**Background**
Steel stockholders and fabrication shops cut solid bar and section to length all day. Many do it on small hinged saws that can't take their largest stock and need an operator beside them. They need a semi-automatic double-column horizontal band saw. The operator loads and measures the bar; the saw then cuts, stops its blade and lifts by itself. It sells in the middle of the market, so cost matters, but not ahead of a straight cut.

**Goals**
- Cut mild and carbon steel bar, round or square, up to 350 mm, the largest size in the customers' racks.
- Cut square within 0.5 mm in 100 mm.
- At least two blade speeds, all between 50 and 100 m/min.
- Downfeed set steplessly from 10 to 800 mm/min.
- Full lift in 30 s or less.
- Carry 750 kg of bar on the machine itself; longer bar also rests on the customer's stands.
- Repeat cuts up to 120 mm long against a stop.

**Constraints**
- 400 saws a year.
- Takes the customers' stock blade: a welded loop 4115 x 34 x 1.1 mm.
- Runs from one NEMA L15-20 outlet: 230 V three-phase, 60 Hz, 20 A.
- Floor space 2.2 x 1.2 m with covers shut; 2.1 m high with the saw raised.
- At most 1000 kg without fluids.
- If power fails, the bar stays gripped and the raised saw stays up. The saw must not drop if a supply line to its lift breaks.
- Opening a wheel cover stops the blade.
- One shift a day in an unheated workshop, among water-based coolant and chips.
- The maker is a machine-tool builder with its own plate and machine shops, and buys castings from a jobbing foundry. There is no money for press tools or dies, and each saw is put together by fitters with one hoist.

---

**What the brief fixes**

The blade loop, the 350 mm bar and the ceiling settle most of the layout. Three loads follow:
- Blade tension: 170 MPa on both runs, 2 x 34 x 1.1 mm x 170 = 12.7 kN. I design for 13 kN.
- Saw frame: about 400 kg, so 3.9 kN to lift.
- Bar: 750 kg, or 7.4 kN.

**Getting a 350 mm bar through the blade loop**

1. *Wheels lean at 50° from the floor.* Flat wheels need no blade twist, but the returning blade then runs into the bar. Upright wheels twist it by 90°. At 50° the return run lies 471 x sin 50° = 361 mm above the cutting run. At 45° that is 333 mm, and the returning teeth would hit a 350 mm bar before the cut ends.
2. *Wheels of 470 mm on centres of 1317 mm.* The loop is π x 471.1 + 2 x 1317 = 4114 mm. Wheels of 400 mm would rise only 307 mm at this lean.
3. *Columns of 80 mm, 609 mm apart.* With the vise open 352 mm, its jaw ends 3 mm from the left pedestal's foot, so the columns can't stand closer.

**Lifting, holding and feeding the saw**

4. *The right column is the lift ram.* A pull cylinder above the frame would start at 1563 mm with the saw raised. At some 520 mm long, with a bridge over it, it breaks the 2.1 m ceiling. A separate cylinder beside the column would pull about 90 mm off the guide's axis. So the barrel sits in the frame, round the column, and slides on a bronze gland and piston. Oil enters through the column. The 90 mm bore gives 6362 mm², so 3.9 kN needs about 6 bar before friction.
5. *The frame sinks by its own weight.* Two driven screws would feed against any load, but they need a servo drive and would stand among the chips. Here a compensated flow valve of 0.05 to 6 l/min meters the oil out: over 63.6 cm², 8 to 940 mm/min. The valve needs 3 bar, or 1.9 kN, so the cut may push back with 2 kN, less friction, before the feed slows.
6. *The left column only guides.* Its bronze bush is slit, and two bolts take up wear. The left pedestal has 12 mm holes for M10 screws, so the bush can draw it into line before they are tightened.

**Gripping and supporting the bar**

7. *A 63 mm hydraulic vise.* A hand screw of 5 mm pitch takes 70 turns for full travel, and the oil is there already. At 35 bar the rod pushes with 3117 mm² x 3.5 MPa = 10.9 kN. The slide reaches 112 mm past the jaw's face under the bed, against tipping. The blade pulls toward the fixed jaw.
8. *An infeed roller 0.8 mm proud of the bed's wear plates*, turned by a handwheel through a worm pair. It carries the bar's rear, and tilts it by about 0.2 mm in 100. A 350 mm round of 750 kg is 990 mm long: with its end at the cut, its middle lies 110 mm past this roller, and it would tip off. So a second roller turns freely 600 mm behind the blade, in two arms welded to the base in line with its inner walls.

**Driving and steering the blade**

9. *Pole-changing motor on a 30:1 worm reducer.* An inverter gives any speed, but two suit these steels and need no power electronics in the console. 1150 and 1750 rpm give 57 and 86 m/min. At 2.2 kW and 78% efficiency the wheel gets 427 N m.
10. *An M20 screw tensions the left wheel's slide*, with 10 mm of take-up and 15 mm of slack. Two screws tilt its axle for tracking.
11. *Guides close to the bar.* The left arm slides 387 mm on a dovetail rail. Carbide pads leave 0.1 mm of play; the front ones adjust for wear and back off 2 mm for a new blade.

**Carrying it all under 1000 kg**

12. *Welded base that is also both tanks.* Its walls and floor measure 3.0 m². In 15 mm iron they weigh 320 kg, in 5 mm plate 117 kg. The iron would put the saw over 1000 kg.
13. *Cast bed.* One grey iron casting carries the vise and both pedestals, so cutting forces close above the sheet metal.
14. *Welded frame*: a box beam of 6 to 10 mm plate between two cheeks, with a ribbed plate for each wheel. Seats are machined after welding.
15. *Hydraulic unit and chip trough under the wheels' overhang*, where most of the floor is taken anyway.

**How the pieces are made at 400 a year**

- Base, frame, covers, console: S235 plate and DC01 sheet, laser-cut, folded and welded. Tapped holes are kept out of the thin console sheet.
- Bed, table, pedestals, wheels, arms, jaws: sand cast, with 1.5° draft and about 3 mm to machine off.
- Columns: C45, ground and hard chromed.
- Gland, piston, bush: turned from hollow bronze bar.
- Guide heads, rail, manifold: milled C45.
- Oil pipes: bent tube with cutting-ring ends.
- Bought: motors, reducer, pumps, valves, vise cylinder, bearings, blade, pads, gas springs, switchgear, fittings.

**Order of assembly**

1. Weld the base, machine its pads and the second roller's bores in one setting, paint; fit pumps, valves and pipes.
2. Bolt on the bed with slide and jaw; add the vise cylinder.
3. Set the main column on its dowel and diamond pin; leave the left pedestal slack.
4. Add table, feed shaft, both rollers and length stop.
5. Fit drive, wheels, rail and arms to the frame on trestles.
6. Hoist the frame over the columns; lower in the barrel, fit piston and cap. Run it up and down on the hoist, then tighten the left pedestal.
7. Fit limit switches, lamp, blade, guards and covers.
8. Hang the console, lay the cables, close clamps and lids.

**Check against the brief**

- 350 mm bar: met at true size. The vise opens 352, the lift trips with the teeth 360 over the bed, and 353 remains under the frame at the end of the cut. Hot-rolled bar over 352 mm won't enter, and this stays open: the buyer must say how far over size the racks' bar runs. Beyond 2 mm, the vise must open wider, the columns stand further apart and the return channel lie higher.
- Automatic cycle: at the end of the cut, the lower limit switch is wired to stop the blade and start the lift; to be tested.
- Squareness: to be tested. The rollers use 0.2 of the 0.5 mm.
- Stock blade: met, 4114 mm, with 10 mm of the slide's take-up left.
- Blade speeds: met, 57 and 86 m/min. Both are too fast for stainless and tool steel.
- Feed: 8 to 940 mm/min by calculation; to be tested in the cut, as it slows above 2 kN, less friction.
- Lift: met; 374 mm at 6.2 l/min takes 23 s.
- 750 kg of bar: strength is shown only in part. At most 5.9 kN of it falls on one roller bracket, when slim bar lies at the fixed jaw: 5.9 kN x 105 mm / 5070 mm³ = 122 MPa in ductile iron, whose softest grade yields at 220. The bracket's screws must hold 5.9 kN x 120 mm = 0.71 kN m; their preload is to be worked out before release. Met for balance: with its end at the cut, a 350 mm round of that mass has its middle at 990 / 2 = 495 mm, between the rollers at 385 and 600 mm. Bar over 1200 mm long also rests on the customer's stands. Of this round the second roller takes 7.4 kN x 110 / 215 = 3.8 kN, and sinks by 0.08 mm in its tube, 0.03 in its axle and 0.08 of play, or 0.2 mm. It may lie 0.4 mm off the first, or 0.2 in 100 over the 215 mm between them, so 0.2 mm is left for machining. Plain tube may differ by 1%, or 0.4 mm in radius, so this roller is turned true to its bores after welding, and the infeed roller must be turned true to its journals, which isn't in the model yet; to be measured under the bar. Slim bar puts at most 6.1 kN on one end of its axle: 6.1 kN x 20.5 mm / 2650 mm³ = 47 MPa, where C45 yields at 305. The saw doesn't tip: a bar whose middle lies right over the second roller pulls with 750 kg x 81 mm = 61 kg m about the rear feet, and the saw's own 895 kg, more than 300 mm ahead of them, holds against it with over 260 kg m.
- Stop: met, 145 mm with its whole hub on the rod. For rounds over 300 mm its arm must be swung up, and a 350 mm round then meets it by only 5 mm.
- Outlet: met, 11 + 2.5 + 0.3 + 0.7 = 14.5 A.
- Space: met, 2.0 x 1.05 m; 1.90 m high with the saw raised, 1.94 m with a cover open.
- Mass: met, 1000 kg filled less 105 kg of fluids = 895 kg.
- Power failure: pilot check valves lock vise and lift. How long the grip lasts isn't shown, as it fades when the locked oil cools or leaks. The loss is to be worked out and measured; if the bar can come loose, the vise needs an accumulator.
- Broken supply line: a burst valve sits in the column's port; to be tested.
- Covers: met; each interlock is forced open after 6 mm, about 0.5° of cover. The blade's run-down is to be timed.
- One shift a day in an unheated workshop: to be tested; the feed valve is compensated for the oil's temperature.
- Cost: not costed.

Trade-offs I accept: the roller's worm pair doesn't lock, the gland and piston lie below the oil and need greasing by hand, the second roller's axle is drawn out to be greased, bar of 1100 to 1200 mm without a stand leaves less than a quarter of its weight on the driven roller, so the handwheel may slip, chips are raked out, and a blade change means taking off the guards. The wheel plates' tilt under 13 kN, estimated at 2 mrad at most, is to be measured.

design.py (build123d, millimetres) builds the pieces and their assembly, and ends with product, the parts list, where each made piece names the folder of its shop programs. Its other words: bodies: what moves as one, the first standing still; joins: how the copies of a body hold; joints: a tree, each at 0 in the pose drawn; stops: copies that meet at the end of a range; loops: pins that close a linkage; couples: gears, screws, belts and cables; followers: pushed along until they touch; cables: drawn only; order: each copy with the way it comes from, and how far; show: about six seconds of the product at work; carries: the load of its use; yearly: how many are made in a year; spec: the ratings, loads, sizes and flows of such a product; drives: what moves each axis; tools: tool points with their payload; unit: two parts of one bought reducer or screw; harnesses: wires and cables with their ends, holds and runs, cut to length; fills: oil, gas, sand, potting or vacuum in a vessel, not drawn. Part 1 of 10:

FILE: design.py
"""Double column horizontal band saw, 350 mm, with hydraulic lift, feed and vise."""

import math
import re
from collections import namedtuple

from build123d import *


# x = 0 is the middle of the saw frame, y = 0 the plane of the cut. A pair of numbers is a span (from, to).
# Plates and castings are drawn from the datum of their module, round and repeated pieces from their own axis.

RIGHT, LEFT, BACK, FRONT, UP, DOWN = (1, 0, 0), (-1, 0, 0), (0, 1, 0), (0, -1, 0), (0, 0, 1), (0, 0, -1)
ORIGIN, HERE, CUT = (0, 0, 0), Location(), Mode.SUBTRACT
SIDES = {"left": -1, "right": 1}
DRAFT, STOCK = 1.5, 3  # of sand castings: degrees, and metal left for machining
POINT, EDGE, LEAD_IN = 0.3, 1, 1.5  # a drill's point, in diameters; the usual chamfer, and that of a fit
EDGE_BREAK = 0.3  # cut edges that a hand meets are ground back so far before coating; they are drawn square

# Cables, by their outside diameters, and the corrugated conduit that guards three of them behind the base
MOTOR_CABLE_D, CORD_D, FRAME_CABLE_D, PUMP_CABLE_D, LEAD_D, BOND_D = 12.3, 11, 9, 7, 6, 4.2
CONDUIT_D, CONDUIT_BORE, CONDUIT_SEAT, GLAND_HOLE = 20.5, 15, 30, 20.4
CONDUIT_GRIPS = {"frame": FRAME_CABLE_D, "limit switches": 2 * LEAD_D, "blade motor": MOTOR_CABLE_D}  # from the left

# Base
BASE_X, BASE_Y, BASE_Z = (-648, 752), (-162, 488), (60, 562)
WALL = 5
INNER_X, INNER_Y = (BASE_X[0] + WALL, BASE_X[1] - WALL), (BASE_Y[0] + WALL, BASE_Y[1] - WALL)
DECK_Z = (513, 523)
OIL_WAYS = {"clamp": (-495, -55), "release": (-495, 365), "lift": (-345, 300)}
DECK_WAYS, SOCKET_D, SOCKET_Z = OIL_WAYS | {"coolant": (410, 385)}, 25, (503, 533)
FILLER, FILLER_D, FILLER_Z = (-585, 430), 40, (DECK_Z[0], 568)
DRAIN_X, DRAIN_Z, DRAIN_D, DRAIN_LONG = (-560, -200, 350, 560), 79, 28, 18  # one for the oil, and one for each bay of the coolant tank
HATCH_X, HATCH_Z, HATCH_SIZE, HATCH_RIM, GASKET, GASKET_GAP = -472, 365, (270, 190), 22, 2, 1.7
CLIP_X, CLIP_Z = range(-610, 331, 188), 520  # of the coolant pump's cable
CONDUIT_X, CONDUIT_Z, CONDUIT_PITCH, CONDUIT_LEAN, CONDUIT_POST_Z = -528, 541, 38, 30, 840  # where the three conduits rise behind the base, and one ends at the post
CONDUIT_LUG, CONDUIT_BRACKET, CONDUIT_LUG_WIDE = 36, 82, 36  # from the weld to the fitting, on the frame and on the base
WELD_GAP = 0.3
LEDGE_X, LEDGE_Z = -678, 535
LIP_X, LIP_TIP, LIP_ROOT, LIP_RELIEF = (-328, 742), (-249, 558), 520, 505
TROUGH_X, TROUGH_Y, TROUGH_Z = (362, 1009), (INNER_Y[0], 76), (338, 419)
TROUGH_EXIT_Z = 386
WINDOW_Y, WINDOW_Z = (-98, 20), (247, 365)
TANK_WALL_X, BAFFLE_X, BEARER = -300, 270, (8, 80)
WEIR_X, WEIR_Y, WEIR_TOP = 455, 300, 145  # round the coolant pump, 30 under the coolant's level
SCREEN_AT, SCREEN_WINDOW, SCREEN_RIM, SCREEN_THICK, SCREEN_SLOT, SCREEN_PITCH = 85, (70, 170), 20, 1, (30, 1), (34, 5)  # in the trough's floor
FOOT, FOOT_LONG, FOOT_SPLAY, TUBE_CORNER = 60, 117, 31, 7
PAD_X, PAD_LONG, PAD_PLATE = (-430, 138), 220, 12
SIGHT_X, SIGHT_Z, SIGHT_PITCH = 574, 178, 80
POST_X, POST_Y, POST_TOP, POST = -430, 384, 960, 60
SWITCH_X, SWITCH_Z, SWITCH_TIP = -405, (946, 915), 15
SWITCH_PLATE_Y, SWITCH_PLATE_Z, SWITCH_SLOT = (POST_Y - POST / 2 - 8, POST_Y - POST / 2), (856, 964), (6, 6)
COOLANT_PUMP, IMMERSION, PUMP_SPOUT = Pos(560, 405, 230), 150, (-50, 0, 20)
ACCESS_Z, ACCESS_SIZE, PUMP_CABLE_WAY = 360, (200, 252), (410, 430)  # the door to it

# Hydraulic unit and its cover
HOUSE_X, HOUSE_Y, HOUSE_Z, SHEET = (-986, BASE_X[0]), (-58, 458), (211, 453), 1.5
SHELF_TOP, SHELF_BAR, GUSSET_Y = 216, (8, 20), (25, 375)
VENT_Y, VENT_TOP, VENT_ROWS, VENT_STEP, VENT_PITCH, VENT_LONG, VENT_SHORT, VENT_WIDE = (264, 411), 397, 11, 14, 44, 32, 15, 6
OIL_MOTOR = (-885, 200, SHELF_TOP + 80)
PUMP_PORT = (33, -110, -10)
MANIFOLD, MANIFOLD_SIZE, VALVE_PITCH, SANDWICH = (-738, 300, SHELF_TOP), (120, 110, 90), 54, 40
PRESSURE_Z, TANK_Z, LIFT_Z, SERVICE_Z, GALLERY_D, RELIEF_Y, PUMP_X, GAUGE_X = 24, 46, 59, 72, 6, -39, 5, 34  # in the manifold
DROP_X, SUCTION_END, PIPE_BRIDGE, RELEASE_PIPE_X = -590, 195, (130, 375), -570
THROTTLE_RETURN, RETURN_SLOPE, DIP_END = (150, 318), 25, (-550, 160)  # where the feed valve's oil enters the tank, and ends under the oil
HOSE_D, FEED_HOSE_D, HOSE_BEND = 14, 12, 10  # wire-braid oil hoses, and their bend radius in diameters
TUBE_SEAT, ELBOW_OUT, HOSE_OUT, HOSE_END, BANJO_OUT, BANJO_TAIL = 14, 16, 38, 64, 10, 50
# Under the cover the cables lie on the base's wall in three clamps, each in a lane of its own; a rod carries two branches over the oil lines
CABLE_LANES = {  # height, and width of the cable or bundle
    "pressure switch": (326, LEAD_D), "blade motor": (339, MOTOR_CABLE_D), "coolant pump": (352, PUMP_CABLE_D), "oil motor": (362, PUMP_CABLE_D),
    "limit switches": (375, 2 * LEAD_D), "frame": (389, FRAME_CABLE_D), "valves": (404, 2.4 * LEAD_D),
}
WALL_CLAMP_Y, WALL_CLAMP_Z, WALL_CLAMP_SIZE, WALL_CLAMP_END = (10, 190, 410), (305, 429), (19, 12), 8
CABLE_ROD_AT, CABLE_ROD_D, CABLE_ROD_LONG = (BASE_X[0], 140, 402), 8, 152
VALVE_PLUG_X, VALVE_PLUG_Z, VALVE_PLUG, VALVE_PLUG_TAIL = 62, 46, 28, (-32, 0, 18)  # EN 175301-803 form A
NG6_BOLTS = [(0, 0), (40.5, -0.75), (40.5, 31.75), (0, 31)]  # ISO 4401 size 03
NG6_PORTS = [(21.5, 5.1), (12.7, 15.5), (30.2, 15.5), (21.5, 25.9)]

# Bed, vise, columns
AXIS_Y, MAIN_X, AUX_X, COLUMN_D, COLUMN_FOOT = 150, 288, -321, 80, 702
BED_X, BED_Y, BED_Z, BED_WALL, BED_ROOF = (-390, 358), (35, 265), (533, 670), 15, 640
ARCH_X, BED_FOOT_TOP = (-210, 220), 548
BED_RIB_X, BED_RIB, BED_BOLT_X, BED_SEAT_X = (-268, 306), 12, (-412, 340), 322
TABLE_X, TABLE_Y, TABLE_Z = (-137, 190), (-144, BED_Y[0]), (630, BED_Z[1])
TABLE_SEAT, TABLE_WALL, TABLE_ROOF, TABLE_BOLT_X, TABLE_BOLT_Z, GROOVE = -12, 12, 655, (-85, 26.5, 138), 644, (6, 8)
JAW_Y, JAW_TOP, FIXED_JAW_X, MOVING_JAW_X = (50, 250), 856, (176, 200), (60, 143)
CAPACITY = 352
VISE_RANGE = (FIXED_JAW_X[0] - CAPACITY - MOVING_JAW_X[1], FIXED_JAW_X[0] - MOVING_JAW_X[1])
SLIDE_X, SLOT_WIDE, VISE_Z, VISE_LONG = (66, 140), 68, 612, 440
SLIDE_TOE, SLIDE_WIDE, SLIDE_LOW, SLIDE_PLAY, JAW_SOLE = 255, 110, 590, 0.1, 25
WEAR_X, WEAR_WIDE, WEAR_THICK, TABLE_RIM = (-262, FIXED_JAW_X[0]), 80, 5.7, 2
WEAR_Y, WEAR_SEAT, TABLE_NUT_Z = (BED_Y[0] + WEAR_WIDE / 2, BED_Y[1] - WEAR_WIDE / 2), BED_Z[1] - WEAR_THICK, 658
MAIN_PEDESTAL_TOP, MAIN_FLANGE_TOP, AUX_PEDESTAL_TOP, AUX_FLANGE_TOP = 815, 696, 755, 684
AUX_TOP, OIL_PORT_Z, OIL_PORT_X, ADAPTER_LONG = 1335, 775, 38, 41
AUX_SCREW_HOLE = 12  # ISO 273 coarse: the auxiliary pedestal can shift by 1 each way
LIFT_RANGE = (-9, 365)
SLEEVE_Z, BARREL_GAP = 858, 5  # the sleeve plate's face; the barrel seats on its flange alone, and its foot ends clear of that plate
BARREL_D, BARREL_BORE, BARREL_Z, GLAND_LONG, PISTON_LONG = 110, 90, (SLEEVE_Z + BARREL_GAP, 1436), 80, 80
SEAL_Z, WIPER_Z, GLAND_GREASE_Z, PISTON_GREASE_Z = 62, 9, 56, 30
BARREL_FOOT_D = 109.5  # below the beam's top, whose bore its paint must pass
BARREL_WAY = BARREL_D + 6  # in the beam's floor, which isn't bored after welding
PISTON_Z = BARREL_Z[0] + GLAND_LONG + LIFT_RANGE[1]
CAP_Z, CAP_D, FLANGE_D, FLANGE_THICK = 1414, 140, 190, 27
ROLLER_X, ROLLER_Y, ROLLER_D = (-180, 176), 385, 76.1
# The roller stands proud, so it carries half or more of any bar from 385 to 985 long, and tilts it by 0.2 in 100 at most. Of a longer one the second roller may take more.
ROLLER_PROUD = 0.8  # its brackets are tightened under a straightedge that lies on feeler strips on the wear plates
ROLLER_Z = BED_Z[1] + ROLLER_PROUD - ROLLER_D / 2
ROLLER_SHAFT_D, ROLLER_SHOULDER_D, ROLLER_SHOULDER = 40, 26, 3
# A second roller keeps a short, heavy bar from tipping off the first. Its arms stand behind the tank wall and the baffle
REAR_ROLLER_Y, REAR_AXLE_D, REAR_ARM, REAR_ARM_HEAD = 600, 30, 15, 21
REAR_ARM_X = (TANK_WALL_X + WALL / 2, BAFFLE_X + WALL / 2)
REAR_ROLLER_X = (REAR_ARM_X[0] + REAR_ARM / 2 + 0.5, REAR_ARM_X[1] - REAR_ARM / 2 - 0.5)
WORM_CENTRES = 40
FEED_X, FEED_Z, FEED_POST_Y, HANDWHEEL_Y = 333, ROLLER_Z - WORM_CENTRES, (-150, 328), -257
FEED_D, FEED_BUSH_D = 20, 23
FEED_WASHER = (32, 20.1, 2)  # bronze, on both sides of the rear post: they take the worm's thrust
GEAR_GUARD_X, GEAR_GUARD_Y, GEAR_GUARD_TOP, GEAR_GUARD_FOOT = (FEED_X - 19, FEED_X + 29), (ROLLER_Y - 42, ROLLER_Y + 34), ROLLER_Z + 33, 30
GEAR_GUARD = 4
BRACKET_X, BRACKET_THICK, BRACKET_FOOT, BRACKET_HEAD = (-212.5, 278), 25, (84, 15, 44), 66
STOP_X, STOP_Z, STOP_END, STOP_Y, STOP_D = 215, 643, -197, -125, 25
STOP_SWING = 170  # degrees, until the arm lies on the feed shaft's post

# Saw frame. In BOW, y runs up the slope of the wheel housings and z out of them, toward the covers.
TILT, BOW_TIP = 50, (-10, 607)
BOW = Pos(0, *BOW_TIP) * Rot(TILT, 0, 0)
BOW_HIGH, PLATE, PLATE_END = 756, 10, 935
BEAM_HALF, BEAM_Y, BEAM_Z = 395, (45, 225), (1048, 1198)
BEAM_WALL, BEAM_BACK, RIB, HOUSING_BAR = 8, 6, 8, (490, 30, 12)
FRAME_HALF, CHANNEL_DEEP = BEAM_HALF + PLATE, 98
COLLAR_Z, COLLAR_D, BUSH_D, TUBE_TOP = (861, 931), 122, 95, 1423
COLLAR_BOLT_Z, BUSH_SPOT = (890, 916), 1
TRIP_X, TRIP_Y, TRIP_D, DOG_D, DOG_Z = -377, 332, 20, 32, (963, 550)  # the dogs trip with the teeth 2 under the table, and 360 over it
RIB_Y, KNEE_Y = 600, 490
CHANNEL_Z, CHANNEL_WALL, CHANNEL_LAP = 1032, 4, 14  # its floor lies 7 under the returning teeth, and ends 3 over the tallest bar
RIB_TOP, REAR_RIB, REAR_RIB_DEEP, RIB_END = 95, 12, 44, FRAME_HALF + HOUSING_BAR[0]
CHEEK_WEB_X, CHEEK_WEB_Z = (-378, -246), (890, 984)
SWITCH_CABLE_X, SWITCH_CABLE_Y, SWITCH_GROMMET_X = 912, RIB_Y + 22, 795  # behind the wheel plates, round the ends of their ribs
SWITCH_CLIP_X, SWITCH_CLIP_Y = (-860, -640, -460, -350, -190, 25, 250, 460, 640, 860), (560, 400, 240, 110)
MOTOR_CABLE_Y, MOTOR_CLIP_X = 660, range(45, 481, 145)  # along the frame's back
CONDUIT_LUGS, FRAME_CLIP_AT = {"blade motor": (-100, MOTOR_CABLE_Y, 0), "frame": (-600, 565, 30)}, (-470, 580)  # where the moving conduits end: x, y and turn
LAMP_X, LAMP_Y, LAMP_RIBS, LAMP_WAY = 31, 120, 70, (-220, 195)
TEE, TEE_DEEP, TEE_REACH = (208, 72, BEAM_Z[0]), 18, 32
SUPPLY_HOSE, BRANCH_HOSE, TAIL_LONG, TAIL_WALL = (10, 15), (8, 12), 16, 1.25  # braided coolant hoses, bore and outside, and their tails
JUNCTION, JUNCTION_SIZE, JUNCTION_EAR_Y, JUNCTION_WAY_Z = (-309, 275, CHANNEL_Z), (120, 80, 62), 20, -16
BOX_WALL, BOX_BOSS = 3, 10  # of junction and terminal boxes, and their lids

# Blade 4115 x 34 x 1.1, wheels and drive
BLADE_WIDE, BLADE_THICK, BLADE_Z, TOOTH_PITCH, TOOTH_HIGH = 34, 1.1, 692, 7.25, 3
WHEEL_D, WHEEL_Y, WHEEL_Z, DRIVE_X, IDLER_X = 470, 309, 48, 652, -665  # the blade leaves the wheels 2 above the guides' line, so its back just bears on their pads
BAR_Y, UNDER_TEETH = (WHEEL_Y - 120, WHEEL_Y + 120), PLATE + HOUSING_BAR[2]  # nothing under the blade stands higher: 9 clear of its teeth
REDUCER_Z, REDUCER_CENTRES, REDUCER_SEAT, REDUCER_RATIO = -133, 110, 160, 30
COVER_TOP, HUB_TOP, DRIVE_HUB_TOP, HUB_CAP_FLANGE, REDUCER_HALF, END_WASHER = 41, 94, 118, 100, 77.5, 8
TENSION_Z, LUG_X, LUG_THICK, TENSION_SLACK, TENSION_PITCH, GIB_OFFSET, GIB_HIGH = -60, -865, 25, 15, 2.5, 75, 35
TENSION_TAKE_UP = 10  # for a blade that is welded long
SET_COLLAR = (32, 20.05, 14)
AXLE_D, AXLE_ROOT, PIVOT_Z, TRACKING_Z, TENSION_X, TENSION_BOSS = 40, 44.95, -12.5, -84, (-85, 85), (40, -96)

# Rail, arms and guides
RAIL_X, RAIL_Z, RAIL_ANGLE = (-297, 301), (1045, 1175), 15
SCALE_Z, SCALE_ZERO, TICK = (1088, 1134), 190, 12.7
ARM_X = {"left": -136, "right": RAIL_X[1]}  # the outer faces
ARM_Y, ARM_TOP, ARM_WIDE, ARM_TAPER, ARM_NOTCH, CLAMP_Z = (-29, 27), 1204, 100, (785, 968), 1012, 1031
ARM_RANGE = (-150, ARM_X["right"] - ARM_X["left"] - 2 * ARM_WIDE)
HEAD_WIDE, HEAD_Z, TAP_Z = 60, (684, 736), 755
GUIDE_PAD, GUIDE_PAD_AT, GUIDE_GAP, GUIDE_Z = (28, 17, 8), 40, 0.6, 697
HEAD_SCREWS, HEAD_SCREW_SEAT, HEAD_DOWELS = ((26, -21.5), (52, 19)), 30, ((50, -19), (25, 3))
PAD_SHIM = 1  # the rear pad is drawn flat against a shim, which brings the two heads in line
# The front pad's screw draws it against a hollow adjuster, and so locks both. A tenth of a turn is the blade's play; two turns open the slot for a new blade
ADJUSTER_D, ADJUSTER_PITCH, ADJUSTER_LONG, ADJUSTER_SLOT, PAD_OPENING, PAD_GRIP = 14, 1, 20, (1.5, 2.5), 2, 11
BACK_PAD_HIGH, PAD_WALL = 10, GUIDE_GAP + GUIDE_PAD[2] + PAD_SHIM  # the back pad lies under the pocket's ceiling, screwed to its rear wall
PAD_PIN, PAD_PIN_PITCH = (3, 20), (22, 13)  # two pins stand in the front pad's notches and keep it from turning
SIDE_ROLLER_AT, SIDE_ROLLER_Y, ROLLER_WASHER = 12, 11.6, 2
THROW, STUD_D, STUD_TOP, STUD_SCREW_Z = 0.8, 10, 30, 718  # of the front rollers' eccentric studs
GUARD, GUARD_BRACKET, BRUSH_ARM, KEEPER = 2, 3, 6, 3
GUARD_REACH = {"left": 535, "right": 150}  # the left guard runs on inside the wheel cover, and still enters it with the arm fully in
GUARD_ROOF, GUARD_TAIL, GUARD_TAIL_ROOF = 12, 215, -3  # the roof's rear edge; where the tail begins that passes over the wheel, and its edge
BRUSH_X, BRUSH_Z, BRUSH_D = 425, 627, 100  # its wires reach into the teeth

# Wheel covers, in BOW
COVER_MID, COVER_WIDE, COVER_DEEP, COVER_OPEN = 678, 520, 160, 70
COVER_LINE = [(BOW_HIGH, COVER_DEEP), (156, COVER_DEEP), (138, 178), (0, 40), (0, 0)]
HINGE, HINGE_OFFSET = (BOW_HIGH + 4, 22), 170
HANDLE_AT, HANDLE_PITCH = (99, 139), 96
LATCH_Y, LATCH_Z, LATCH_OUT = 154, 25, 7
COVER_INSIDE_X, REST, REST_Y = COVER_MID + COVER_WIDE / 2 - SHEET, (30, 28, WALL), 95
# Each interlock sits at its cover's opening edge. Its contacts are forced open at half a degree, while the cover's rim still overlaps the wheel plate
COVER_SWITCH_X, COVER_SWITCH_Y, COVER_SWITCH_LONG, INTERLOCK_TRAVEL = 905, 58, 77, 6
TONGUE_WIDE, TONGUE_THICK, TONGUE_TIP, TONGUE_SCREW_Z, TONGUE_PITCH = 13, 3, 10, 50, 15
STRUT_LUG, STRUT_LUG_THICK, STRUT_EYE = 25, 12, 12
STRUT_X = COVER_INSIDE_X - STRUT_LUG_THICK - STRUT_EYE / 2
STRUT_FOOT, STRUT_HEAD = (640, PLATE + STRUT_LUG), (350, COVER_DEEP - SHEET - STRUT_LUG)

# Console
CONSOLE_X, CONSOLE_Y, CONSOLE_Z, SKIN = (-780, -336), (-340, -170), (62, 719), 2
CONSOLE_MID, CONSOLE_IN = sum(CONSOLE_X) / 2, (CONSOLE_X[0] + SKIN, CONSOLE_X[1] - SKIN)
DESK_Y, DESK_ANGLE, BAND_Z = (-364, -195), 26, 592
DESK_LOW = CONSOLE_Z[1] - (DESK_Y[1] - DESK_Y[0]) * math.tan(math.radians(DESK_ANGLE))
DOOR_Y, DOOR_Z, DOOR_PIVOT, DOOR_HINGE_Z = (-355, -342.5), (65, 488), (-783, -345), (116, 430)
LOCK_X, LOCK_Z, NAMEPLATE_X, NAMEPLATE_Z, NAMEPLATE_THICK = -398, 277, -603, 408, 1
PANEL_HALF, PANEL_Y = 193, (-170, -12)
DOOR_CORNER, DOOR_SEAL, PANEL_GAP = 2 * SKIN + 0.5, (10, 4), 1.4  # the door's corner notches and sponge strip; the panel's gasket as pressed
BUTTON_X, BUTTON_PITCH, BUTTON_ROWS, FEED_KNOB = -153, 63, (-46, -117), (112, -104)
DEVICE_HOLE = 22.4  # 22 mm control devices, IEC 60947-5-1
SELECTOR, ISOLATOR, CORD_GLAND = (-264, 555), (-259, 358), (-201, 90)
CAM_SWITCH_PITCH, CAM_SWITCH_SEAT, SPINDLE_HOLE = 30, 2.3, 12  # four screws hold each cam switch and its plate to the wall
SPINDLE_D, SPINDLE_SQUARE, SPINDLE_TOP, HANDLE_WEB = 10, (7, 6), {"selector": 14, "isolator": 33}, 4
PLUG_AT, HOOK_AT, HANK_HOOK_AT = (-674, -90, 150), (-745, CONSOLE_Y[1], 438), (-699, CONSOLE_Y[1], 292)  # the cord hangs behind the console when it isn't plugged in
HANK_RADIUS, HANK_LOW, HANK_TURNS = 44, 70, 3
ENTRY_X, ENTRY_Z, ENTRY_SIZE, ENTRY_THICK = -668, 384, (36, 112), 4  # where the cables leave the console
ENTRY_COLUMNS, ENTRY_ROWS = (ENTRY_X - 9, ENTRY_X + 9), (362, 379, 393, 407, 419, 431)
ENTRY_LINES = {  # column, row and diameter
    "earth": (0, 0, BOND_D), "M1": (1, 0, MOTOR_CABLE_D), "M2": (0, 1, PUMP_CABLE_D), "M3": (1, 1, PUMP_CABLE_D), "SP": (0, 2, LEAD_D), "X4": (1, 2, FRAME_CABLE_D),
    **{name: (k % 2, 3 + k // 2, LEAD_D) for k, name in enumerate(("SQ1", "SQ2", "YV1", "YV2", "YV3", "YV4"))},
}
OIL_ROOM_X, OIL_ROOM_Z, HOSE_WINDOW, WEEP = (-684, -500), (497, 586), (40, 36), (-560, 6)  # walled off for the feed throttle and its hoses
GROMMET_LIP, GROMMET_WALL, GROMMET_RIM = 4, 1.5, 2  # edge grommet strip
NOTCH_X, NOTCH_Z = ENTRY_X - ENTRY_SIZE[0] / 2, (328, 446)  # in the pump cover's sides
BUTTON_WINDOW, VALVE_WINDOW = ((-172, 54), (-142, -22)), ((59, 160), (-152, -45))  # in the desk, under the panel
CONSOLE_BAR_X, CONSOLE_BOLT_Z = (-620, -380), (202, 450)
GEAR_PLATE_X, GEAR_PLATE_Y, GEAR_PLATE_Z, GEAR_PLATE = (CONSOLE_MID - 192, CONSOLE_MID + 192), -186, (87, 464), 4  # it passes the door's opening ready wired
# Ducts run left and right from an upright trunk. The plate's left third holds only 24 V
DUCT_WIDE, DUCT_DEEP, DUCT_WALL, DUCT_SLOT, DUCT_SLOT_LONG, DUCT_PITCH = 25, 60, 1.2, 4.5, 46, 9
TRUNK_X, TRUNK_Z = -520, (87, 438)
Lane = namedtuple("Lane", "duct lid z side length")
LANES = {
    "relays": Lane("Lower wiring duct-1", "Duct lid-1", 100, -1, 198),
    "terminals": Lane("Wiring duct-1", "Duct lid-2", 234, -1, 198),
    "field": Lane("Upper wiring duct-1", "Upper duct lid-1", 331, -1, 90),
    "fuses": Lane("Stub wiring duct-1", "Stub duct lid-1", 100, 1, 36),
    "overloads": Lane("Short wiring duct-1", "Short duct lid-1", 234, 1, 135),
    "contactors": Lane("Top wiring duct-1", "Short duct lid-2", 425, 1, 135),
}
DIN_RAILS = {  # x, z and length
    "DIN rail-1": (-642, 167, 214), "DIN rail-2": (-642, 283, 214), "Upper DIN rail-1": (-590, 399, 112), "Short DIN rail-1": (-437, 355, 138), "Stub DIN rail-1": (-487, 167, 36),
}
TIE_MOUNT, TIE_MOUNT_HIGH = 20, 5


def in_bow(y, z):
    """A point of the BOW's side view, as the machine's (y, z)."""
    at = (BOW * Pos(0, y, z)).position
    return at.Y, at.Z


def aimed(point, way, at=HERE):
    """The place whose z runs along way."""
    return at * Plane(point, x_dir=RIGHT if abs(way[0]) < 1e-9 else BACK, z_dir=way).location


def pointing(at, toward):
    """The same place, turned about its z until its x looks that way."""
    return Plane(at.position, x_dir=toward, z_dir=Plane(at).z_dir).location


def circle_of(count, diameter, start=0):
    turns = [math.radians(start + 360 * k / count) for k in range(count)]
    return [(diameter / 2 * math.cos(t), diameter / 2 * math.sin(t)) for t in turns]


def corners(wide, deep):
    return [(i * wide / 2, j * deep / 2) for i in (-1, 1) for j in (-1, 1)]


def about(middle, size):
    return middle - size / 2, middle + size / 2


# Places of the modules
MAIN, AUX = Pos(MAIN_X, AXIS_Y, 0), Pos(AUX_X, AXIS_Y, 0)
DRIVE, IDLER = BOW * Pos(DRIVE_X, WHEEL_Y, 0), BOW * Pos(IDLER_X, WHEEL_Y, 0)
REDUCER = DRIVE * Pos(0, 0, REDUCER_Z)
MOTOR = aimed((REDUCER_CENTRES, REDUCER_SEAT, 0), BACK, REDUCER)
TENSION = aimed((LUG_X, WHEEL_Y, TENSION_Z), LEFT, BOW)
RIB_AT = BOW * Pos(0, RIB_Y + RIB / 2, 0)
ARM = {side: Pos(x, 0, 0) for side, x in ARM_X.items()}
COVER = {side: BOW * Pos(s * COVER_MID, 0, 0) for side, s in SIDES.items()}
HANDLE = {side: at * Pos(0, *HANDLE_AT) * Rot(45, 0, 0) for side, at in COVER.items()}
HINGES = [at * Pos(k * HINGE_OFFSET, *HINGE) for at in COVER.values() for k in (-1, 1)]
LATCH = {side: COVER[side] * Pos(s * COVER_WIDE / 2, LATCH_Y, 0) * Rot(0, 0, 90 - 90 * s) for side, s in SIDES.items()}
RESTS = [(FRAME_HALF + REST[0] / 2, BAR_Y[0], PLATE + HOUSING_BAR[2], 90, 0), (COVER_INSIDE_X, REST_Y, PLATE + REST[2] / 2, 0, 90)]  # on the right: x, y, z, tilt and turn
STRUT_SHUT = math.dist(STRUT_FOOT, STRUT_HEAD)
STRUT_OPEN = ((Vector(STRUT_HEAD) - Vector(HINGE)).rotate(Axis.Z, -COVER_OPEN) + Vector(HINGE) - Vector(STRUT_FOOT)).length
STRUT_WAY = (0, STRUT_HEAD[0] - STRUT_FOOT[0], STRUT_HEAD[1] - STRUT_FOOT[1])
STRUT = {side: aimed((s * STRUT_X, *STRUT_FOOT), STRUT_WAY, BOW) for side, s in SIDES.items()}
SIDE_ROLLERS = {side: [(ARM_X[side] - s * SIDE_ROLLER_AT, k * SIDE_ROLLER_Y, GUIDE_Z) for k in (-1, 1)] for side, s in SIDES.items()}
ECCENTRICS = {side: Pos(SIDE_ROLLERS[side][0]) * Rot(0, 0, 90 + 90 * s) for side, s in SIDES.items()}
BLADE_BACK = BLADE_Z + BLADE_WIDE / 2 + 0.1
GUIDE_PADS = [
    aimed((-s * GUIDE_PAD_AT, y, z), way, ARM[side])
    for side, s in SIDES.items()
    for y, z, way in ((-GUIDE_GAP, GUIDE_Z, FRONT), (GUIDE_GAP, GUIDE_Z, BACK))
]
BACK_PADS = [ARM[side] * Pos(-s * GUIDE_PAD_AT, PAD_WALL, BLADE_BACK) for side, s in SIDES.items()]
PAD_PINS = {side: [aimed((-s * (GUIDE_PAD_AT + PAD_PIN_PITCH[0] / 2), ARM_Y[0], z), FRONT) for z in about(GUIDE_Z, PAD_PIN_PITCH[1])] for side, s in SIDES.items()}
TAP = {"left": Pos(ARM_X["left"] + HEAD_WIDE, 0, TAP_Z), "right": Pos(ARM_X["right"], 0, TAP_Z)}
BRUSH = aimed((BRUSH_X, ARM_Y[1], BRUSH_Z), FRONT)
SWITCHES = [aimed((SWITCH_X, SWITCH_PLATE_Y[0], z), FRONT) for z in SWITCH_Z]
COVER_SWITCHES = [BOW * Pos(s * COVER_SWITCH_X, COVER_SWITCH_Y, PLATE) * Rot(0, 0, 90 - 90 * s) for s in (-1, 1)]
TONGUE_BRACKETS = [at * Pos(0, -s * (TONGUE_THICK + WALL) / 2, TONGUE_SCREW_Z) for at, s in zip(COVER_SWITCHES, (-1, 1))]
SWITCH_CLIPS = [Pos(x, SWITCH_CABLE_Y, 0) for x in SWITCH_CLIP_X] + [Pos(s * SWITCH_CABLE_X, y, 0) * Rot(0, 0, 90 * s) for s in (-1, 1) for y in SWITCH_CLIP_Y]
VISE = aimed((BED_X[0], AXIS_Y, VISE_Z), LEFT)
ROLLER = aimed((0, ROLLER_Y, ROLLER_Z), RIGHT)
REAR_ROLLER = aimed((0, REAR_ROLLER_Y, ROLLER_Z), RIGHT)
FEED = aimed((FEED_X, HANDWHEEL_Y, FEED_Z), BACK)
FEED_LONG = FEED_POST_Y[1] + PLATE + FEED_WASHER[2] + 0.1 - HANDWHEEL_Y
WORM, WORM_WHEEL = FEED * Pos(0, 0, ROLLER_Y - HANDWHEEL_Y), ROLLER * Pos(0, 0, FEED_X)
SET_COLLARS = [TENSION * Pos(0, 0, -LUG_THICK - 0.2 - SET_COLLAR[2]), FEED * Pos(0, 0, FEED_LONG - PLATE - 2 * FEED_WASHER[2] - 0.2 - SET_COLLAR[2]) * Rot(0, 0, 180)]
KNOB = aimed((ARM_WIDE / 2, ARM_Y[0], CLAMP_Z), FRONT, ARM["left"])
OIL_UNIT, SUBPLATES = Pos(OIL_MOTOR), [Pos(MANIFOLD) * Pos(k * VALVE_PITCH / 2, 0, MANIFOLD_SIZE[2]) * Rot(0, 0, 90) for k in (-1, 1)]
VALVES = [at * Pos(0, 0, SANDWICH) for at in SUBPLATES]
PUMP_INLET, PUMP_OUTLET = [aimed((s * PUMP_PORT[0], *PUMP_PORT[1:]), (s, 0, 0)) for s in (1, -1)]
VISE_PORTS = {"clamp": aimed((0, 45, VISE_LONG - 15), BACK), "release": aimed((45, 0, 31), RIGHT)}
OIL_PORT = aimed((OIL_PORT_X, 0, OIL_PORT_Z), RIGHT, MAIN)
SIGHT, HATCH = aimed((SIGHT_X, BASE_Y[0], SIGHT_Z), FRONT), aimed((HATCH_X, BASE_Y[1], HATCH_Z), BACK)
DRAINS = [aimed((x, INNER_Y[1], DRAIN_Z), BACK) for x in DRAIN_X]
TROUGH_SLOPE = math.degrees(math.atan2(TROUGH_Z[1] - TROUGH_Z[0], TROUGH_X[1] - TROUGH_X[0]))
SCREEN = Pos(TROUGH_X[0], sum(TROUGH_Y) / 2, TROUGH_Z[0]) * Rot(0, -TROUGH_SLOPE, 0) * Pos(SCREEN_AT, 0, WALL)
ACCESS, PUMP_CABLE = [aimed((x, BASE_Y[1], z), way) for (x, z), way in (((COOLANT_PUMP.position.X, ACCESS_Z), BACK), (PUMP_CABLE_WAY, FRONT))]
AUX_PEDESTAL, MAIN_PEDESTAL = AUX * Pos(0, 0, BED_Z[1]), MAIN * Pos(0, 0, BED_Z[1])
AUX_COLUMN, MAIN_COLUMN = AUX * Pos(0, 0, COLUMN_FOOT), MAIN * Pos(0, 0, COLUMN_FOOT)
COLLAR = AUX * Pos(0, 0, COLLAR_Z[0])
LAMP, HOSE_CLIP = Pos(LAMP_X, LAMP_Y, BEAM_Z[1]), Pos(TEE[0], 245, CHANNEL_Z) * Rot(0, 0, 90)
BEAM_CLIP, ARM_CLIP = Pos(20, 208, BEAM_Z[0]) * Rot(0, 0, 180), pointing(aimed((HEAD_WIDE, ARM_Y[1], ARM_NOTCH - 10), FRONT, ARM["left"]), UP)  # of the left hose
BRACKETS = [Pos(x, ROLLER_Y, ROLLER_Z) * Rot(0, turn, 0) for x, turn in zip(BRACKET_X, (0, 180))]
DESK = Pos(CONSOLE_MID, DESK_Y[1], CONSOLE_Z[1]) * Rot(DESK_ANGLE, 0, 0)
PANEL_BACK = DESK * Pos(0, 0, PANEL_GAP)
PANEL = PANEL_BACK * Pos(0, 0, SKIN)
PILOT, EMERGENCY = [(BUTTON_X, y) for y in BUTTON_ROWS]
BUTTONS = [(BUTTON_X + k * BUTTON_PITCH, y) for y in BUTTON_ROWS for k in (1, 2, 3)]
SELECTOR_AT, ISOLATOR_AT, GLAND_AT = [aimed((CONSOLE_X[0], *p), LEFT) for p in (SELECTOR, ISOLATOR, CORD_GLAND)]
LOCK, NAMEPLATE = aimed((LOCK_X, DOOR_Y[0], LOCK_Z), FRONT), aimed((NAMEPLATE_X, DOOR_Y[0], NAMEPLATE_Z), FRONT)
LOCK_BARREL = LOCK * Pos(0, -16, 0)
DOOR_CORNERS = [Pos(CONSOLE_IN[i], DOOR_Y[1], DOOR_Z[j]) * Rot(90, 0, turn) * Pos(DOOR_CORNER / 2, DOOR_CORNER / 2, 0) for i, j, turn in ((0, 0, 0), (1, 0, 90), (1, 1, 180), (0, 1, 270))]
DIN = {name: aimed((x, GEAR_PLATE_Y, z), FRONT) for name, (x, z, _) in DIN_RAILS.items()}
ENTRY = Pos(ENTRY_X, CONSOLE_Y[1], ENTRY_Z)
# Two conduits lean forward, so that their bows keep in front of the blade motor's
CONDUIT_FEET = {
    name: Pos(CONDUIT_X + k * CONDUIT_PITCH, BASE_Y[1] + CONDUIT_BRACKET * math.cos(math.radians(lean)), CONDUIT_Z) * Rot(lean, 0, 0)
    for k, (name, lean) in enumerate(zip(CONDUIT_GRIPS, (CONDUIT_LEAN, CONDUIT_LEAN, 0)), -1)
}
CONDUIT_HEADS = {name: aimed(ORIGIN, LEFT, BOW * Pos(x, y, 0) * Rot(0, 0, turn)) * Rot(-CONDUIT_LEAN, 0, 0) * Pos(0, CONDUIT_LUG, WALL) for name, (x, y, turn) in CONDUIT_LUGS.items()}
CONDUIT_HEADS["limit switches"] = pointing(aimed((POST_X - POST / 2 - CONDUIT_BRACKET, POST_Y, CONDUIT_POST_Z), DOWN), FRONT)
CONDUIT_FITTINGS = dict(zip(CONDUIT_GRIPS, ("Control conduit fitting", "Twin conduit fitting", "Conduit fitting")))
FRAME_CLIP = BOW * Pos(FRAME_CLIP_AT)
MOTOR_CLIPS = [BOW * Pos(x, MOTOR_CABLE_Y, 0) for x in MOTOR_CLIP_X]
REAR_CLIPS = [pointing(aimed((x, BASE_Y[1], CLIP_Z), FRONT), LEFT) for x in CLIP_X]
HANK_HOOKS = [Pos(HANK_HOOK_AT), Pos(HANK_HOOK_AT[0] - HANK_RADIUS - 15, CONSOLE_Y[1], (HANK_LOW + HANK_HOOK_AT[2]) / 2) * Rot(0, 90, 0)]  # one carries the coil, one keeps it in
WALL_CLAMPS = [Pos(BASE_X[0], y, 0) for y in WALL_CLAMP_Y]
VALVE_PLUGS = [at * Pos(s * VALVE_PLUG_X, 0, VALVE_PLUG_Z) for at in VALVES for s in (-1, 1)]
TIE_MOUNTS = {  # in the console, the last one behind it; the loom runs along each one's x
    "cord": pointing(aimed((CONSOLE_IN[0], -250, 185), RIGHT), UP),
    "tail": pointing(aimed((-762, CONSOLE_Y[1] - SKIN, 340), FRONT), UP),
    "desk low": pointing(aimed((-762, CONSOLE_Y[1] - SKIN, 520), FRONT), DOWN),
    "selector left": aimed((-660, CONSOLE_Y[1] - SKIN, 482), FRONT),
    "selector right": aimed((-575, CONSOLE_Y[1] - SKIN, 482), FRONT),
    "stowed cord": pointing(aimed((-708, CONSOLE_Y[1], 375), BACK), DOWN),
}
# A motor's terminal box: the place of its lid's seat in the motor, the room under it, its gland's depth and tip, its cable and its studs
TerminalBox = namedtuple("TerminalBox", "copy motor at room gland cable pins")
TERMINAL_BOXES = {
    "M1": TerminalBox("Blade motor-1", MOTOR, aimed((0, 132, 142), BACK), (78, 82, 38), (-20, -68), MOTOR_CABLE_D, ("1U", "1V", "1W", "2U", "2V", "2W")),
    "M2": TerminalBox("Oil motor-1", OIL_UNIT, Pos(0, 87, 117) * Rot(0, 0, 90), (78, 78, 40), (-22, -62), PUMP_CABLE_D, ("U", "V", "W")),
    "M3": TerminalBox("Coolant pump-1", COOLANT_PUMP, aimed((0, 70, 62), BACK), (64, 50, 24), (-10, -55), PUMP_CABLE_D, ("U", "V", "W")),
}
LIDS = {name: box.motor * box.at for name, box in TERMINAL_BOXES.items()} | {"X4": aimed((0, 0, -JUNCTION_SIZE[2]), DOWN, Pos(JUNCTION))}
LID_SIZES = {name: tuple(side + 2 * BOX_WALL for side in TERMINAL_BOXES[name].room[:2]) for name in ("M2", "M3")} | {"X4": JUNCTION_SIZE[:2]}

EARTHS = {  # a welded stud for each earth wire, masked when painting
    "console": aimed((CONSOLE_IN[0], -305, 150), RIGHT),
    "base": aimed((BASE_X[0], -80, 285), LEFT) * Rot(0, 0, 180),
    "door": aimed((-715, DOOR_Y[0] + SKIN, 300), BACK),
    "frame": aimed((JUNCTION[0] + 96, JUNCTION[1] + 45, CHANNEL_Z), DOWN),
    "sill": aimed((-690, -305, CONSOLE_Z[0] + SKIN), UP) * Rot(0, 0, 90),
}
DUCTS = {name: (aimed((TRUNK_X + lane.side * (DUCT_WIDE + lane.length) / 2, GEAR_PLATE_Y, lane.z), FRONT), lane.length) for name, lane in LANES.items()}
DUCTS["trunk"] = aimed((TRUNK_X, GEAR_PLATE_Y, sum(TRUNK_Z) / 2), FRONT) * Rot(0, 0, 90), TRUNK_Z[1] - TRUNK_Z[0]
TRANSFORMER = aimed((-418, GEAR_PLATE_Y, 139), FRONT)


def ng6(points):
    """Places of the valve pattern, from its middle."""
    return [(x - 20.25, 15.5 - y) for x, y in points]


def clip_screws(d, *places):
    """Where the screws bear on clips for a line of that diameter."""
    return [tuple((at * Pos(0, d / 2 + 9, -1)).position) for at in places]


# Fasteners. For each thread: pitch, tap drill, clearance hole, socket head, its key, hexagon, bolt head, nut.
Thread = namedtuple("Thread", "pitch core hole head key flats bolt nut")
METRIC = {
    3: Thread(0.5, 2.5, 3.4, 5.5, 2.5, 5.5, 2, 2.4),
    4: Thread(0.7, 3.3, 4.5, 7, 3, 7, 2.8, 3.2),
    5: Thread(0.8, 4.2, 5.5, 8.5, 4, 8, 3.5, 4.7),
    6: Thread(1, 5, 6.6, 10, 5, 10, 4, 5.2),
    8: Thread(1.25, 6.8, 9, 13, 6, 13, 5.3, 6.8),
    10: Thread(1.5, 8.5, 11, 16, 8, 16, 6.4, 8.4),
    12: Thread(1.75, 10.2, 13.5, 18, 10, 18, 7.5, 10.8),
    16: Thread(2, 14, 17.5, 24, 14, 24, 10, 14.8),
    20: Thread(2.5, 17.5, 22, 30, 17, 30, 12.5, 18),
}
# Pipe threads, ISO 228: diameter, pitch, tap drill, a fitting's stud and its hexagon
PipeThread = namedtuple("PipeThread", "d pitch core stud flats")
G14, G12, G34 = PipeThread(13.16, 1.337, 11.8, 10, 19), PipeThread(20.96, 1.814, 19.25, 12, 27), PipeThread(26.44, 1.814, 24.75, 14, 32)
DOWEL_D, DOWEL_LONG = 8, 24
DIAMOND_D, DIAMOND_COLLAR = 10, (9.5, 1)  # a diamond pin's shank is pressed in as far as the collar under its head
DIAMOND_SHANK, DIAMOND_HEAD, DIAMOND_LAND, DIAMOND_ANGLE = DOWEL_D + 0.02, DIAMOND_D - 0.05, 2, 30  # a diamond pin is p6 and d7, for holes of H7
BEARINGS = {"608": (8, 22, 7), "6204": (20, 47, 14), "6210": (50, 90, 20), "6310": (50, 110, 27)}
LOCK_WASHERS = {6: (11, 6.4, 0.7), 16: (25.4, 17, 3.4)}  # outside, bore and thickness
HUB_WASHER, ARM_WASHER, BRACKET_WASHER = (22, 5.5, 2.5), (24, 13, 2.5), (16, 8.4, 1.6)
ROUND_HEADS = {3: (5.6, 2.4), 4: (8, 3.1), 5: (9.5, 3.7), 6: (12, 4.6), 8: (14, 4.4)}
SUNK_HEAD, SUNK_BY = 2.24, 0.25  # a countersunk head, in diameters, and how far it lies under the face
STANDARDS = {"Cap screw": "ISO4762", "Hex bolt": "ISO4017", "Pan screw": "ISO7045", "Button screw": "ISO7380", "Countersunk screw": "ISO10642", "Set screw": "ISO4026", "Nut": "ISO4032", "Hollow bolt": "hollow bolt"}

# Screws on the saw frame that have no lock nut or lock washer, set screws, the piston's nut and the gland go in with thread locker,
# and screws through the deck with sealant
# Each fastening: what, the body that carries it, the way it is driven, where the heads bear, and the place these count from.
Fastening = namedtuple("Fastening", "name body way points at", defaults=[HERE])
ARM_BODY = {"left": "guide arm", "right": "frame"}
FASTENINGS = {
    "sight glass": Fastening("Hollow bolt M10x25", "base", DOWN, [(0, y, 10) for y in about(0, SIGHT_PITCH)], SIGHT),
    "hatch": Fastening("Hex bolt M5x12", "base", DOWN, [(i * (HATCH_SIZE[0] + HATCH_RIM) / 2, j * (HATCH_SIZE[1] + HATCH_RIM) / 2, GASKET_GAP + WALL) for i in (-1, 0, 1) for j in (-1, 0, 1) if i or j], HATCH),
    "cable clips": Fastening("Pan screw M5x8", "base", FRONT, clip_screws(PUMP_CABLE_D, *REAR_CLIPS)),
    "cable clamps": Fastening("Cap screw M5x25", "base", RIGHT, [(BASE_X[0] - WALL_CLAMP_SIZE[0], y, z) for y in WALL_CLAMP_Y for z in (WALL_CLAMP_Z[0] + WALL_CLAMP_END, WALL_CLAMP_Z[1] - WALL_CLAMP_END)]),
    "valve plugs": Fastening("Pan screw M3x35", "base", DOWN, [tuple((at * Pos(0, 0, VALVE_PLUG)).position) for at in VALVE_PLUGS]),
    "M1 lid": Fastening("Cap screw M5x20", "frame", DOWN, [(x, y, 11) for x, y in corners(100, 100)], LIDS["M1"]),
    **{f"{name} lid": Fastening("Pan screw M4x12", body, DOWN, [(x, y, BOX_WALL) for x, y in corners(*[side - BOX_BOSS - 2 for side in LID_SIZES[name]])], LIDS[name]) for name, body in (("M2", "base"), ("M3", "base"), ("X4", "frame"))},
    "pump cover top": Fastening("Pan screw M5x8", "base", RIGHT, [(HOUSE_X[1] - SHEET, y, 468) for y in (57, 357)]),
    "pump cover foot": Fastening("Pan screw M5x8", "base", RIGHT, [(HOUSE_X[0], y, 224) for y in (109, 357)]),
    "oil motor": Fastening("Hex bolt M8x25", "base", UP, [(x, 100 + y, -80 - WALL) for x, y in corners(125, 100)], OIL_UNIT),
    "oil motor nuts": Fastening("Nut M8", "base", DOWN, [(x, 100 + y, -70) for x, y in corners(125, 100)], OIL_UNIT),
    "oil pump": Fastening("Cap screw M6x20", "base", BACK, [(x, -10, z) for x, z in circle_of(4, 100, 45)], OIL_UNIT),
    "manifold": Fastening("Hex bolt M8x16", "base", UP, [(x, y, HOUSE_Z[0] - SHELF_TOP) for x, y in corners(96, 86)], Pos(MANIFOLD)),
    "lift valve": Fastening("Cap screw M5x90", "base", DOWN, [(x, y, 42) for x, y in ng6(NG6_BOLTS)], VALVES[0]),
    "vise valve": Fastening("Cap screw M5x90", "base", DOWN, [(x, y, 42) for x, y in ng6(NG6_BOLTS)], VALVES[1]),
    "coolant pump": Fastening("Cap screw M5x16", "base", DOWN, [(x, y, 8) for x, y in corners(76, 76)], COOLANT_PUMP),
    "access cover": Fastening("Pan screw M5x8", "base", DOWN, [(x, y, SHEET) for x, y in corners(*[size + HATCH_RIM for size in ACCESS_SIZE])], ACCESS),
    "chip screen": Fastening("Pan screw M5x8", "base", DOWN, [(x, y, SCREEN_THICK) for x, y in corners(*[size + SCREEN_RIM for size in SCREEN_WINDOW])], SCREEN),
    "gear guard": Fastening("Pan screw M5x10", "base", DOWN, [(GEAR_GUARD_X[1] + GEAR_GUARD_FOOT - 9, y, DECK_Z[1] + GEAR_GUARD) for y in (GEAR_GUARD_Y[0] + 10, GEAR_GUARD_Y[1] - 10)]),
    "limit switches": Fastening("Cap screw M4x35", "base", BACK, [(SWITCH_X - 45, SWITCH_PLATE_Y[0] - 28, z + k) for z in SWITCH_Z for k in (-10, 10)]),
    "switch plate": Fastening("Cap screw M5x16", "base", BACK, [(POST_X, SWITCH_PLATE_Y[0], SWITCH_PLATE_Z[0] + z) for z in (12, 34)]),
    "bed": Fastening("Hex bolt M12x35", "base", DOWN, [(x, y, BED_FOOT_TOP) for x, span in zip(BED_BOLT_X, (190, 110)) for y in about(AXIS_Y, span)]),
    "table": Fastening("Cap screw M10x65", "base", BACK, [(x, TABLE_SEAT, TABLE_BOLT_Z) for x in TABLE_BOLT_X]),
    "table plate": Fastening("Nut M6", "base", UP, [(x, y, TABLE_NUT_Z) for x in about(TABLE_BOLT_X[1], 260) for y in (-112, -52)]),
    "wear plates": Fastening("Countersunk screw M6x16", "base", DOWN, [(sum(WEAR_X) / 2 + 190 * k, y, BED_Z[1] - SUNK_BY) for y in WEAR_Y for k in (-1, 0, 1)]),
    "auxiliary pedestal": Fastening("Cap screw M10x30", "base", DOWN, [(x, y, AUX_FLANGE_TOP) for x, y in corners(92, 92)], AUX),
    "main pedestal": Fastening("Cap screw M12x45", "base", DOWN, [(x, y, MAIN_FLANGE_TOP) for x in (220, 338) for y in about(AXIS_Y, 164)]),
    "auxiliary column": Fastening("Cap screw M16x40", "base", UP, [(0, 0, COLUMN_FOOT - 15)], AUX),
    "main column": Fastening("Cap screw M16x40", "base", UP, [(0, 0, COLUMN_FOOT - 15)], MAIN),
    "fixed jaw": Fastening("Cap screw M10x30", "base", RIGHT, [(FIXED_JAW_X[0] + 12, AXIS_Y + y, 752 + z) for y, z in corners(64, 76)]),
    "moving jaw": Fastening("Cap screw M12x45", "vise", DOWN, [(92 + x, AXIS_Y + y, BED_Z[1] + JAW_SOLE) for x, y in corners(22, 36)]),
    "way wiper": Fastening("Pan screw M5x10", "vise", RIGHT, [(MOVING_JAW_X[0] - 2.5, y, BED_Z[1] + 11) for y in about(AXIS_Y, 150)]),
    "vise cylinder": Fastening("Cap screw M12x30", "base", DOWN, [(x, y, 16) for x, y in corners(117, 65)], VISE),
    "depth stop": Fastening("Hex bolt M12x50", "base", DOWN, [(-56, 0, SLEEVE_Z - PLATE + LIFT_RANGE[0] - METRIC[12].bolt)], MAIN),
    "depth stop nut": Fastening("Nut M12", "base", DOWN, [(-56, 0, MAIN_PEDESTAL_TOP)], MAIN),
    "roller brackets": Fastening("Cap screw M10x30", "base", FRONT, [(x + k, BED_Y[1] + BRACKET_FOOT[1], ROLLER_Z) for x in BRACKET_X for k in (-28, 28)]),
    "worm wheel": Fastening("Set screw M6x6", "infeed roller", FRONT, [(0, 17.5, 17)], WORM_WHEEL),
    "rear axle": Fastening("Set screw M6x6", "base", DOWN, [(x, REAR_ROLLER_Y, ROLLER_Z + REAR_ARM_HEAD) for x in REAR_ARM_X]),
    "feed collar": Fastening("Set screw M6x6", "handwheel", FRONT, [(0, SET_COLLAR[0] / 2, SET_COLLAR[2] / 2)], SET_COLLARS[1]),
    "handwheel": Fastening("Cap screw M5x16", "handwheel", UP, [(0, 0, -30 - HUB_WASHER[2])], FEED),
    "length stop": Fastening("Hex bolt M8x16", "length stop", LEFT, [(STOP_X + 12.5 + 16, STOP_Y - 38, STOP_Z)]),
    "rail": Fastening("Cap screw M10x45", "frame", BACK, [(x, 13, z) for x in (RAIL_X[0] + 27, RAIL_X[1] - 27) for z in (1076, 1146)]),
    "arm stop": Fastening("Cap screw M6x16", "frame", UP, [(ARM_X["left"] + ARM_RANGE[0] - 5, 15, RAIL_Z[0] + 5.5)]),
    "barrel": Fastening("Cap screw M10x40", "frame", DOWN, [(x, y, BEAM_Z[1] + FLANGE_THICK) for x, y in circle_of(3, 150, 30)], MAIN),
    "lamp": Fastening("Cap screw M5x16", "frame", DOWN, [(x, y, 9) for x, y in corners(46, 46)], LAMP),
    "collar cap": Fastening("Cap screw M5x12", "frame", DOWN, [(x, y, COLLAR_Z[1] + WALL) for x, y in circle_of(3, (COLLAR_D + BUSH_D) / 2)], AUX),
    "guide collar": Fastening("Cap screw M8x30", "frame", BACK, [(0, BUSH_SPOT - BUSH_D / 2 - 30, z) for z in COLLAR_BOLT_Z], AUX),
    "guide collar nuts": Fastening("Nut M8", "frame", BACK, [(0, 1 - COLLAR_D / 2, z) for z in COLLAR_BOLT_Z], AUX),
    "junction box": Fastening("Pan screw M5x10", "frame", UP, [(x, JUNCTION_EAR_Y, -4) for x in (-68, 68)], Pos(JUNCTION)),
    "coolant tee": Fastening("Cap screw M5x25", "frame", UP, [(TEE_REACH / 2, y, -TEE_DEEP) for y in (-9, 9)], Pos(TEE)),
    "hose clip": Fastening("Pan screw M5x10", "frame", UP, [(0, 16.5, -1)], HOSE_CLIP),
    "beam clip": Fastening("Pan screw M5x10", "frame", UP, [(0, 15, -1)], BEAM_CLIP),
    "arm clip": Fastening("Pan screw M5x10", "guide arm", UP, [(0, 15, -1)], ARM_CLIP),
    "trip dogs": Fastening("Set screw M6x6", "frame", BACK, [(TRIP_X, TRIP_Y - DOG_D / 2, z) for z in DOG_Z]),
    "return guard": Fastening("Pan screw M5x10", "frame", DOWN, [(x, 670 + y, CHANNEL_DEEP + GUARD) for x, y in corners(BEAM_HALF + FRAME_HALF, 100)], BOW),
    "cover switches": Fastening("Cap screw M4x35", "frame", DOWN, [(s * (COVER_SWITCH_X - 45), COVER_SWITCH_Y + k, PLATE + 28) for s in (-1, 1) for k in (-10, 10)], BOW),
    "reducer": Fastening("Hex bolt M10x30", "frame", DOWN, [(x, y, -46) for k, (x, y) in enumerate(circle_of(8, 165, 22.5)) if k % 4 != 1], DRIVE),
    "bearing cover": Fastening("Cap screw M6x16", "frame", DOWN, [(x, y, COVER_TOP) for x, y in circle_of(4, 123, 45)], DRIVE),
    "switch cable": Fastening("Pan screw M5x8", "frame", UP, clip_screws(LEAD_D, *SWITCH_CLIPS), BOW),
    "motor cable": Fastening("Pan screw M5x8", "frame", UP, clip_screws(MOTOR_CABLE_D, *[BOW.inverse() * at for at in MOTOR_CLIPS]), BOW),
    "frame cable": Fastening("Pan screw M5x8", "frame", UP, clip_screws(FRAME_CABLE_D, Pos(FRAME_CLIP_AT)), BOW),
    "motor": Fastening("Hex bolt M12x45", "frame", DOWN, [(x, y, 15) for x, y in circle_of(4, 215, 45)], MOTOR),
    "motor nuts": Fastening("Nut M12", "frame", UP, [(x, y, -15) for x, y in circle_of(4, 215, 45)], MOTOR),
    "drive wheel": Fastening("Hex bolt M16x40", "drive wheel", DOWN, [(0, 0, DRIVE_HUB_TOP + END_WASHER + LOCK_WASHERS[16][2])], DRIVE),
    "drive shaft": Fastening("Hex bolt M16x40", "drive wheel", UP, [(0, 0, -REDUCER_HALF - END_WASHER - LOCK_WASHERS[16][2])], REDUCER),
    "hub cap": Fastening("Cap screw M6x16", "idler wheel", DOWN, [(x, y, HUB_CAP_FLANGE) for x, y in circle_of(4, 96, 45)], IDLER),
    "left tracking screw": Fastening("Hex bolt M12x80", "tension slide", RIGHT, [(-AXLE_ROOT / 2 - 80, 0, TRACKING_Z)], IDLER),
    "right tracking screw": Fastening("Hex bolt M12x35", "tension slide", LEFT, [(AXLE_ROOT / 2 + 35, 0, TRACKING_Z)], IDLER),
    "left tracking nut": Fastening("Nut M12", "tension slide", RIGHT, [(TENSION_X[0], 0, TRACKING_Z)], IDLER),
    "right tracking nut": Fastening("Nut M12", "tension slide", LEFT, [(TENSION_BOSS[0], 0, TRACKING_Z)], IDLER),
    "gibs": Fastening("Cap screw M10x45", "frame", UP, [(x, k * GIB_OFFSET, -GIB_HIGH) for x in (-80, 0, 80) for k in (-1, 1)], IDLER),
    "tension collar": Fastening("Set screw M6x6", "tension screw", FRONT, [(0, SET_COLLAR[0] / 2, SET_COLLAR[2] / 2)], SET_COLLARS[0]),
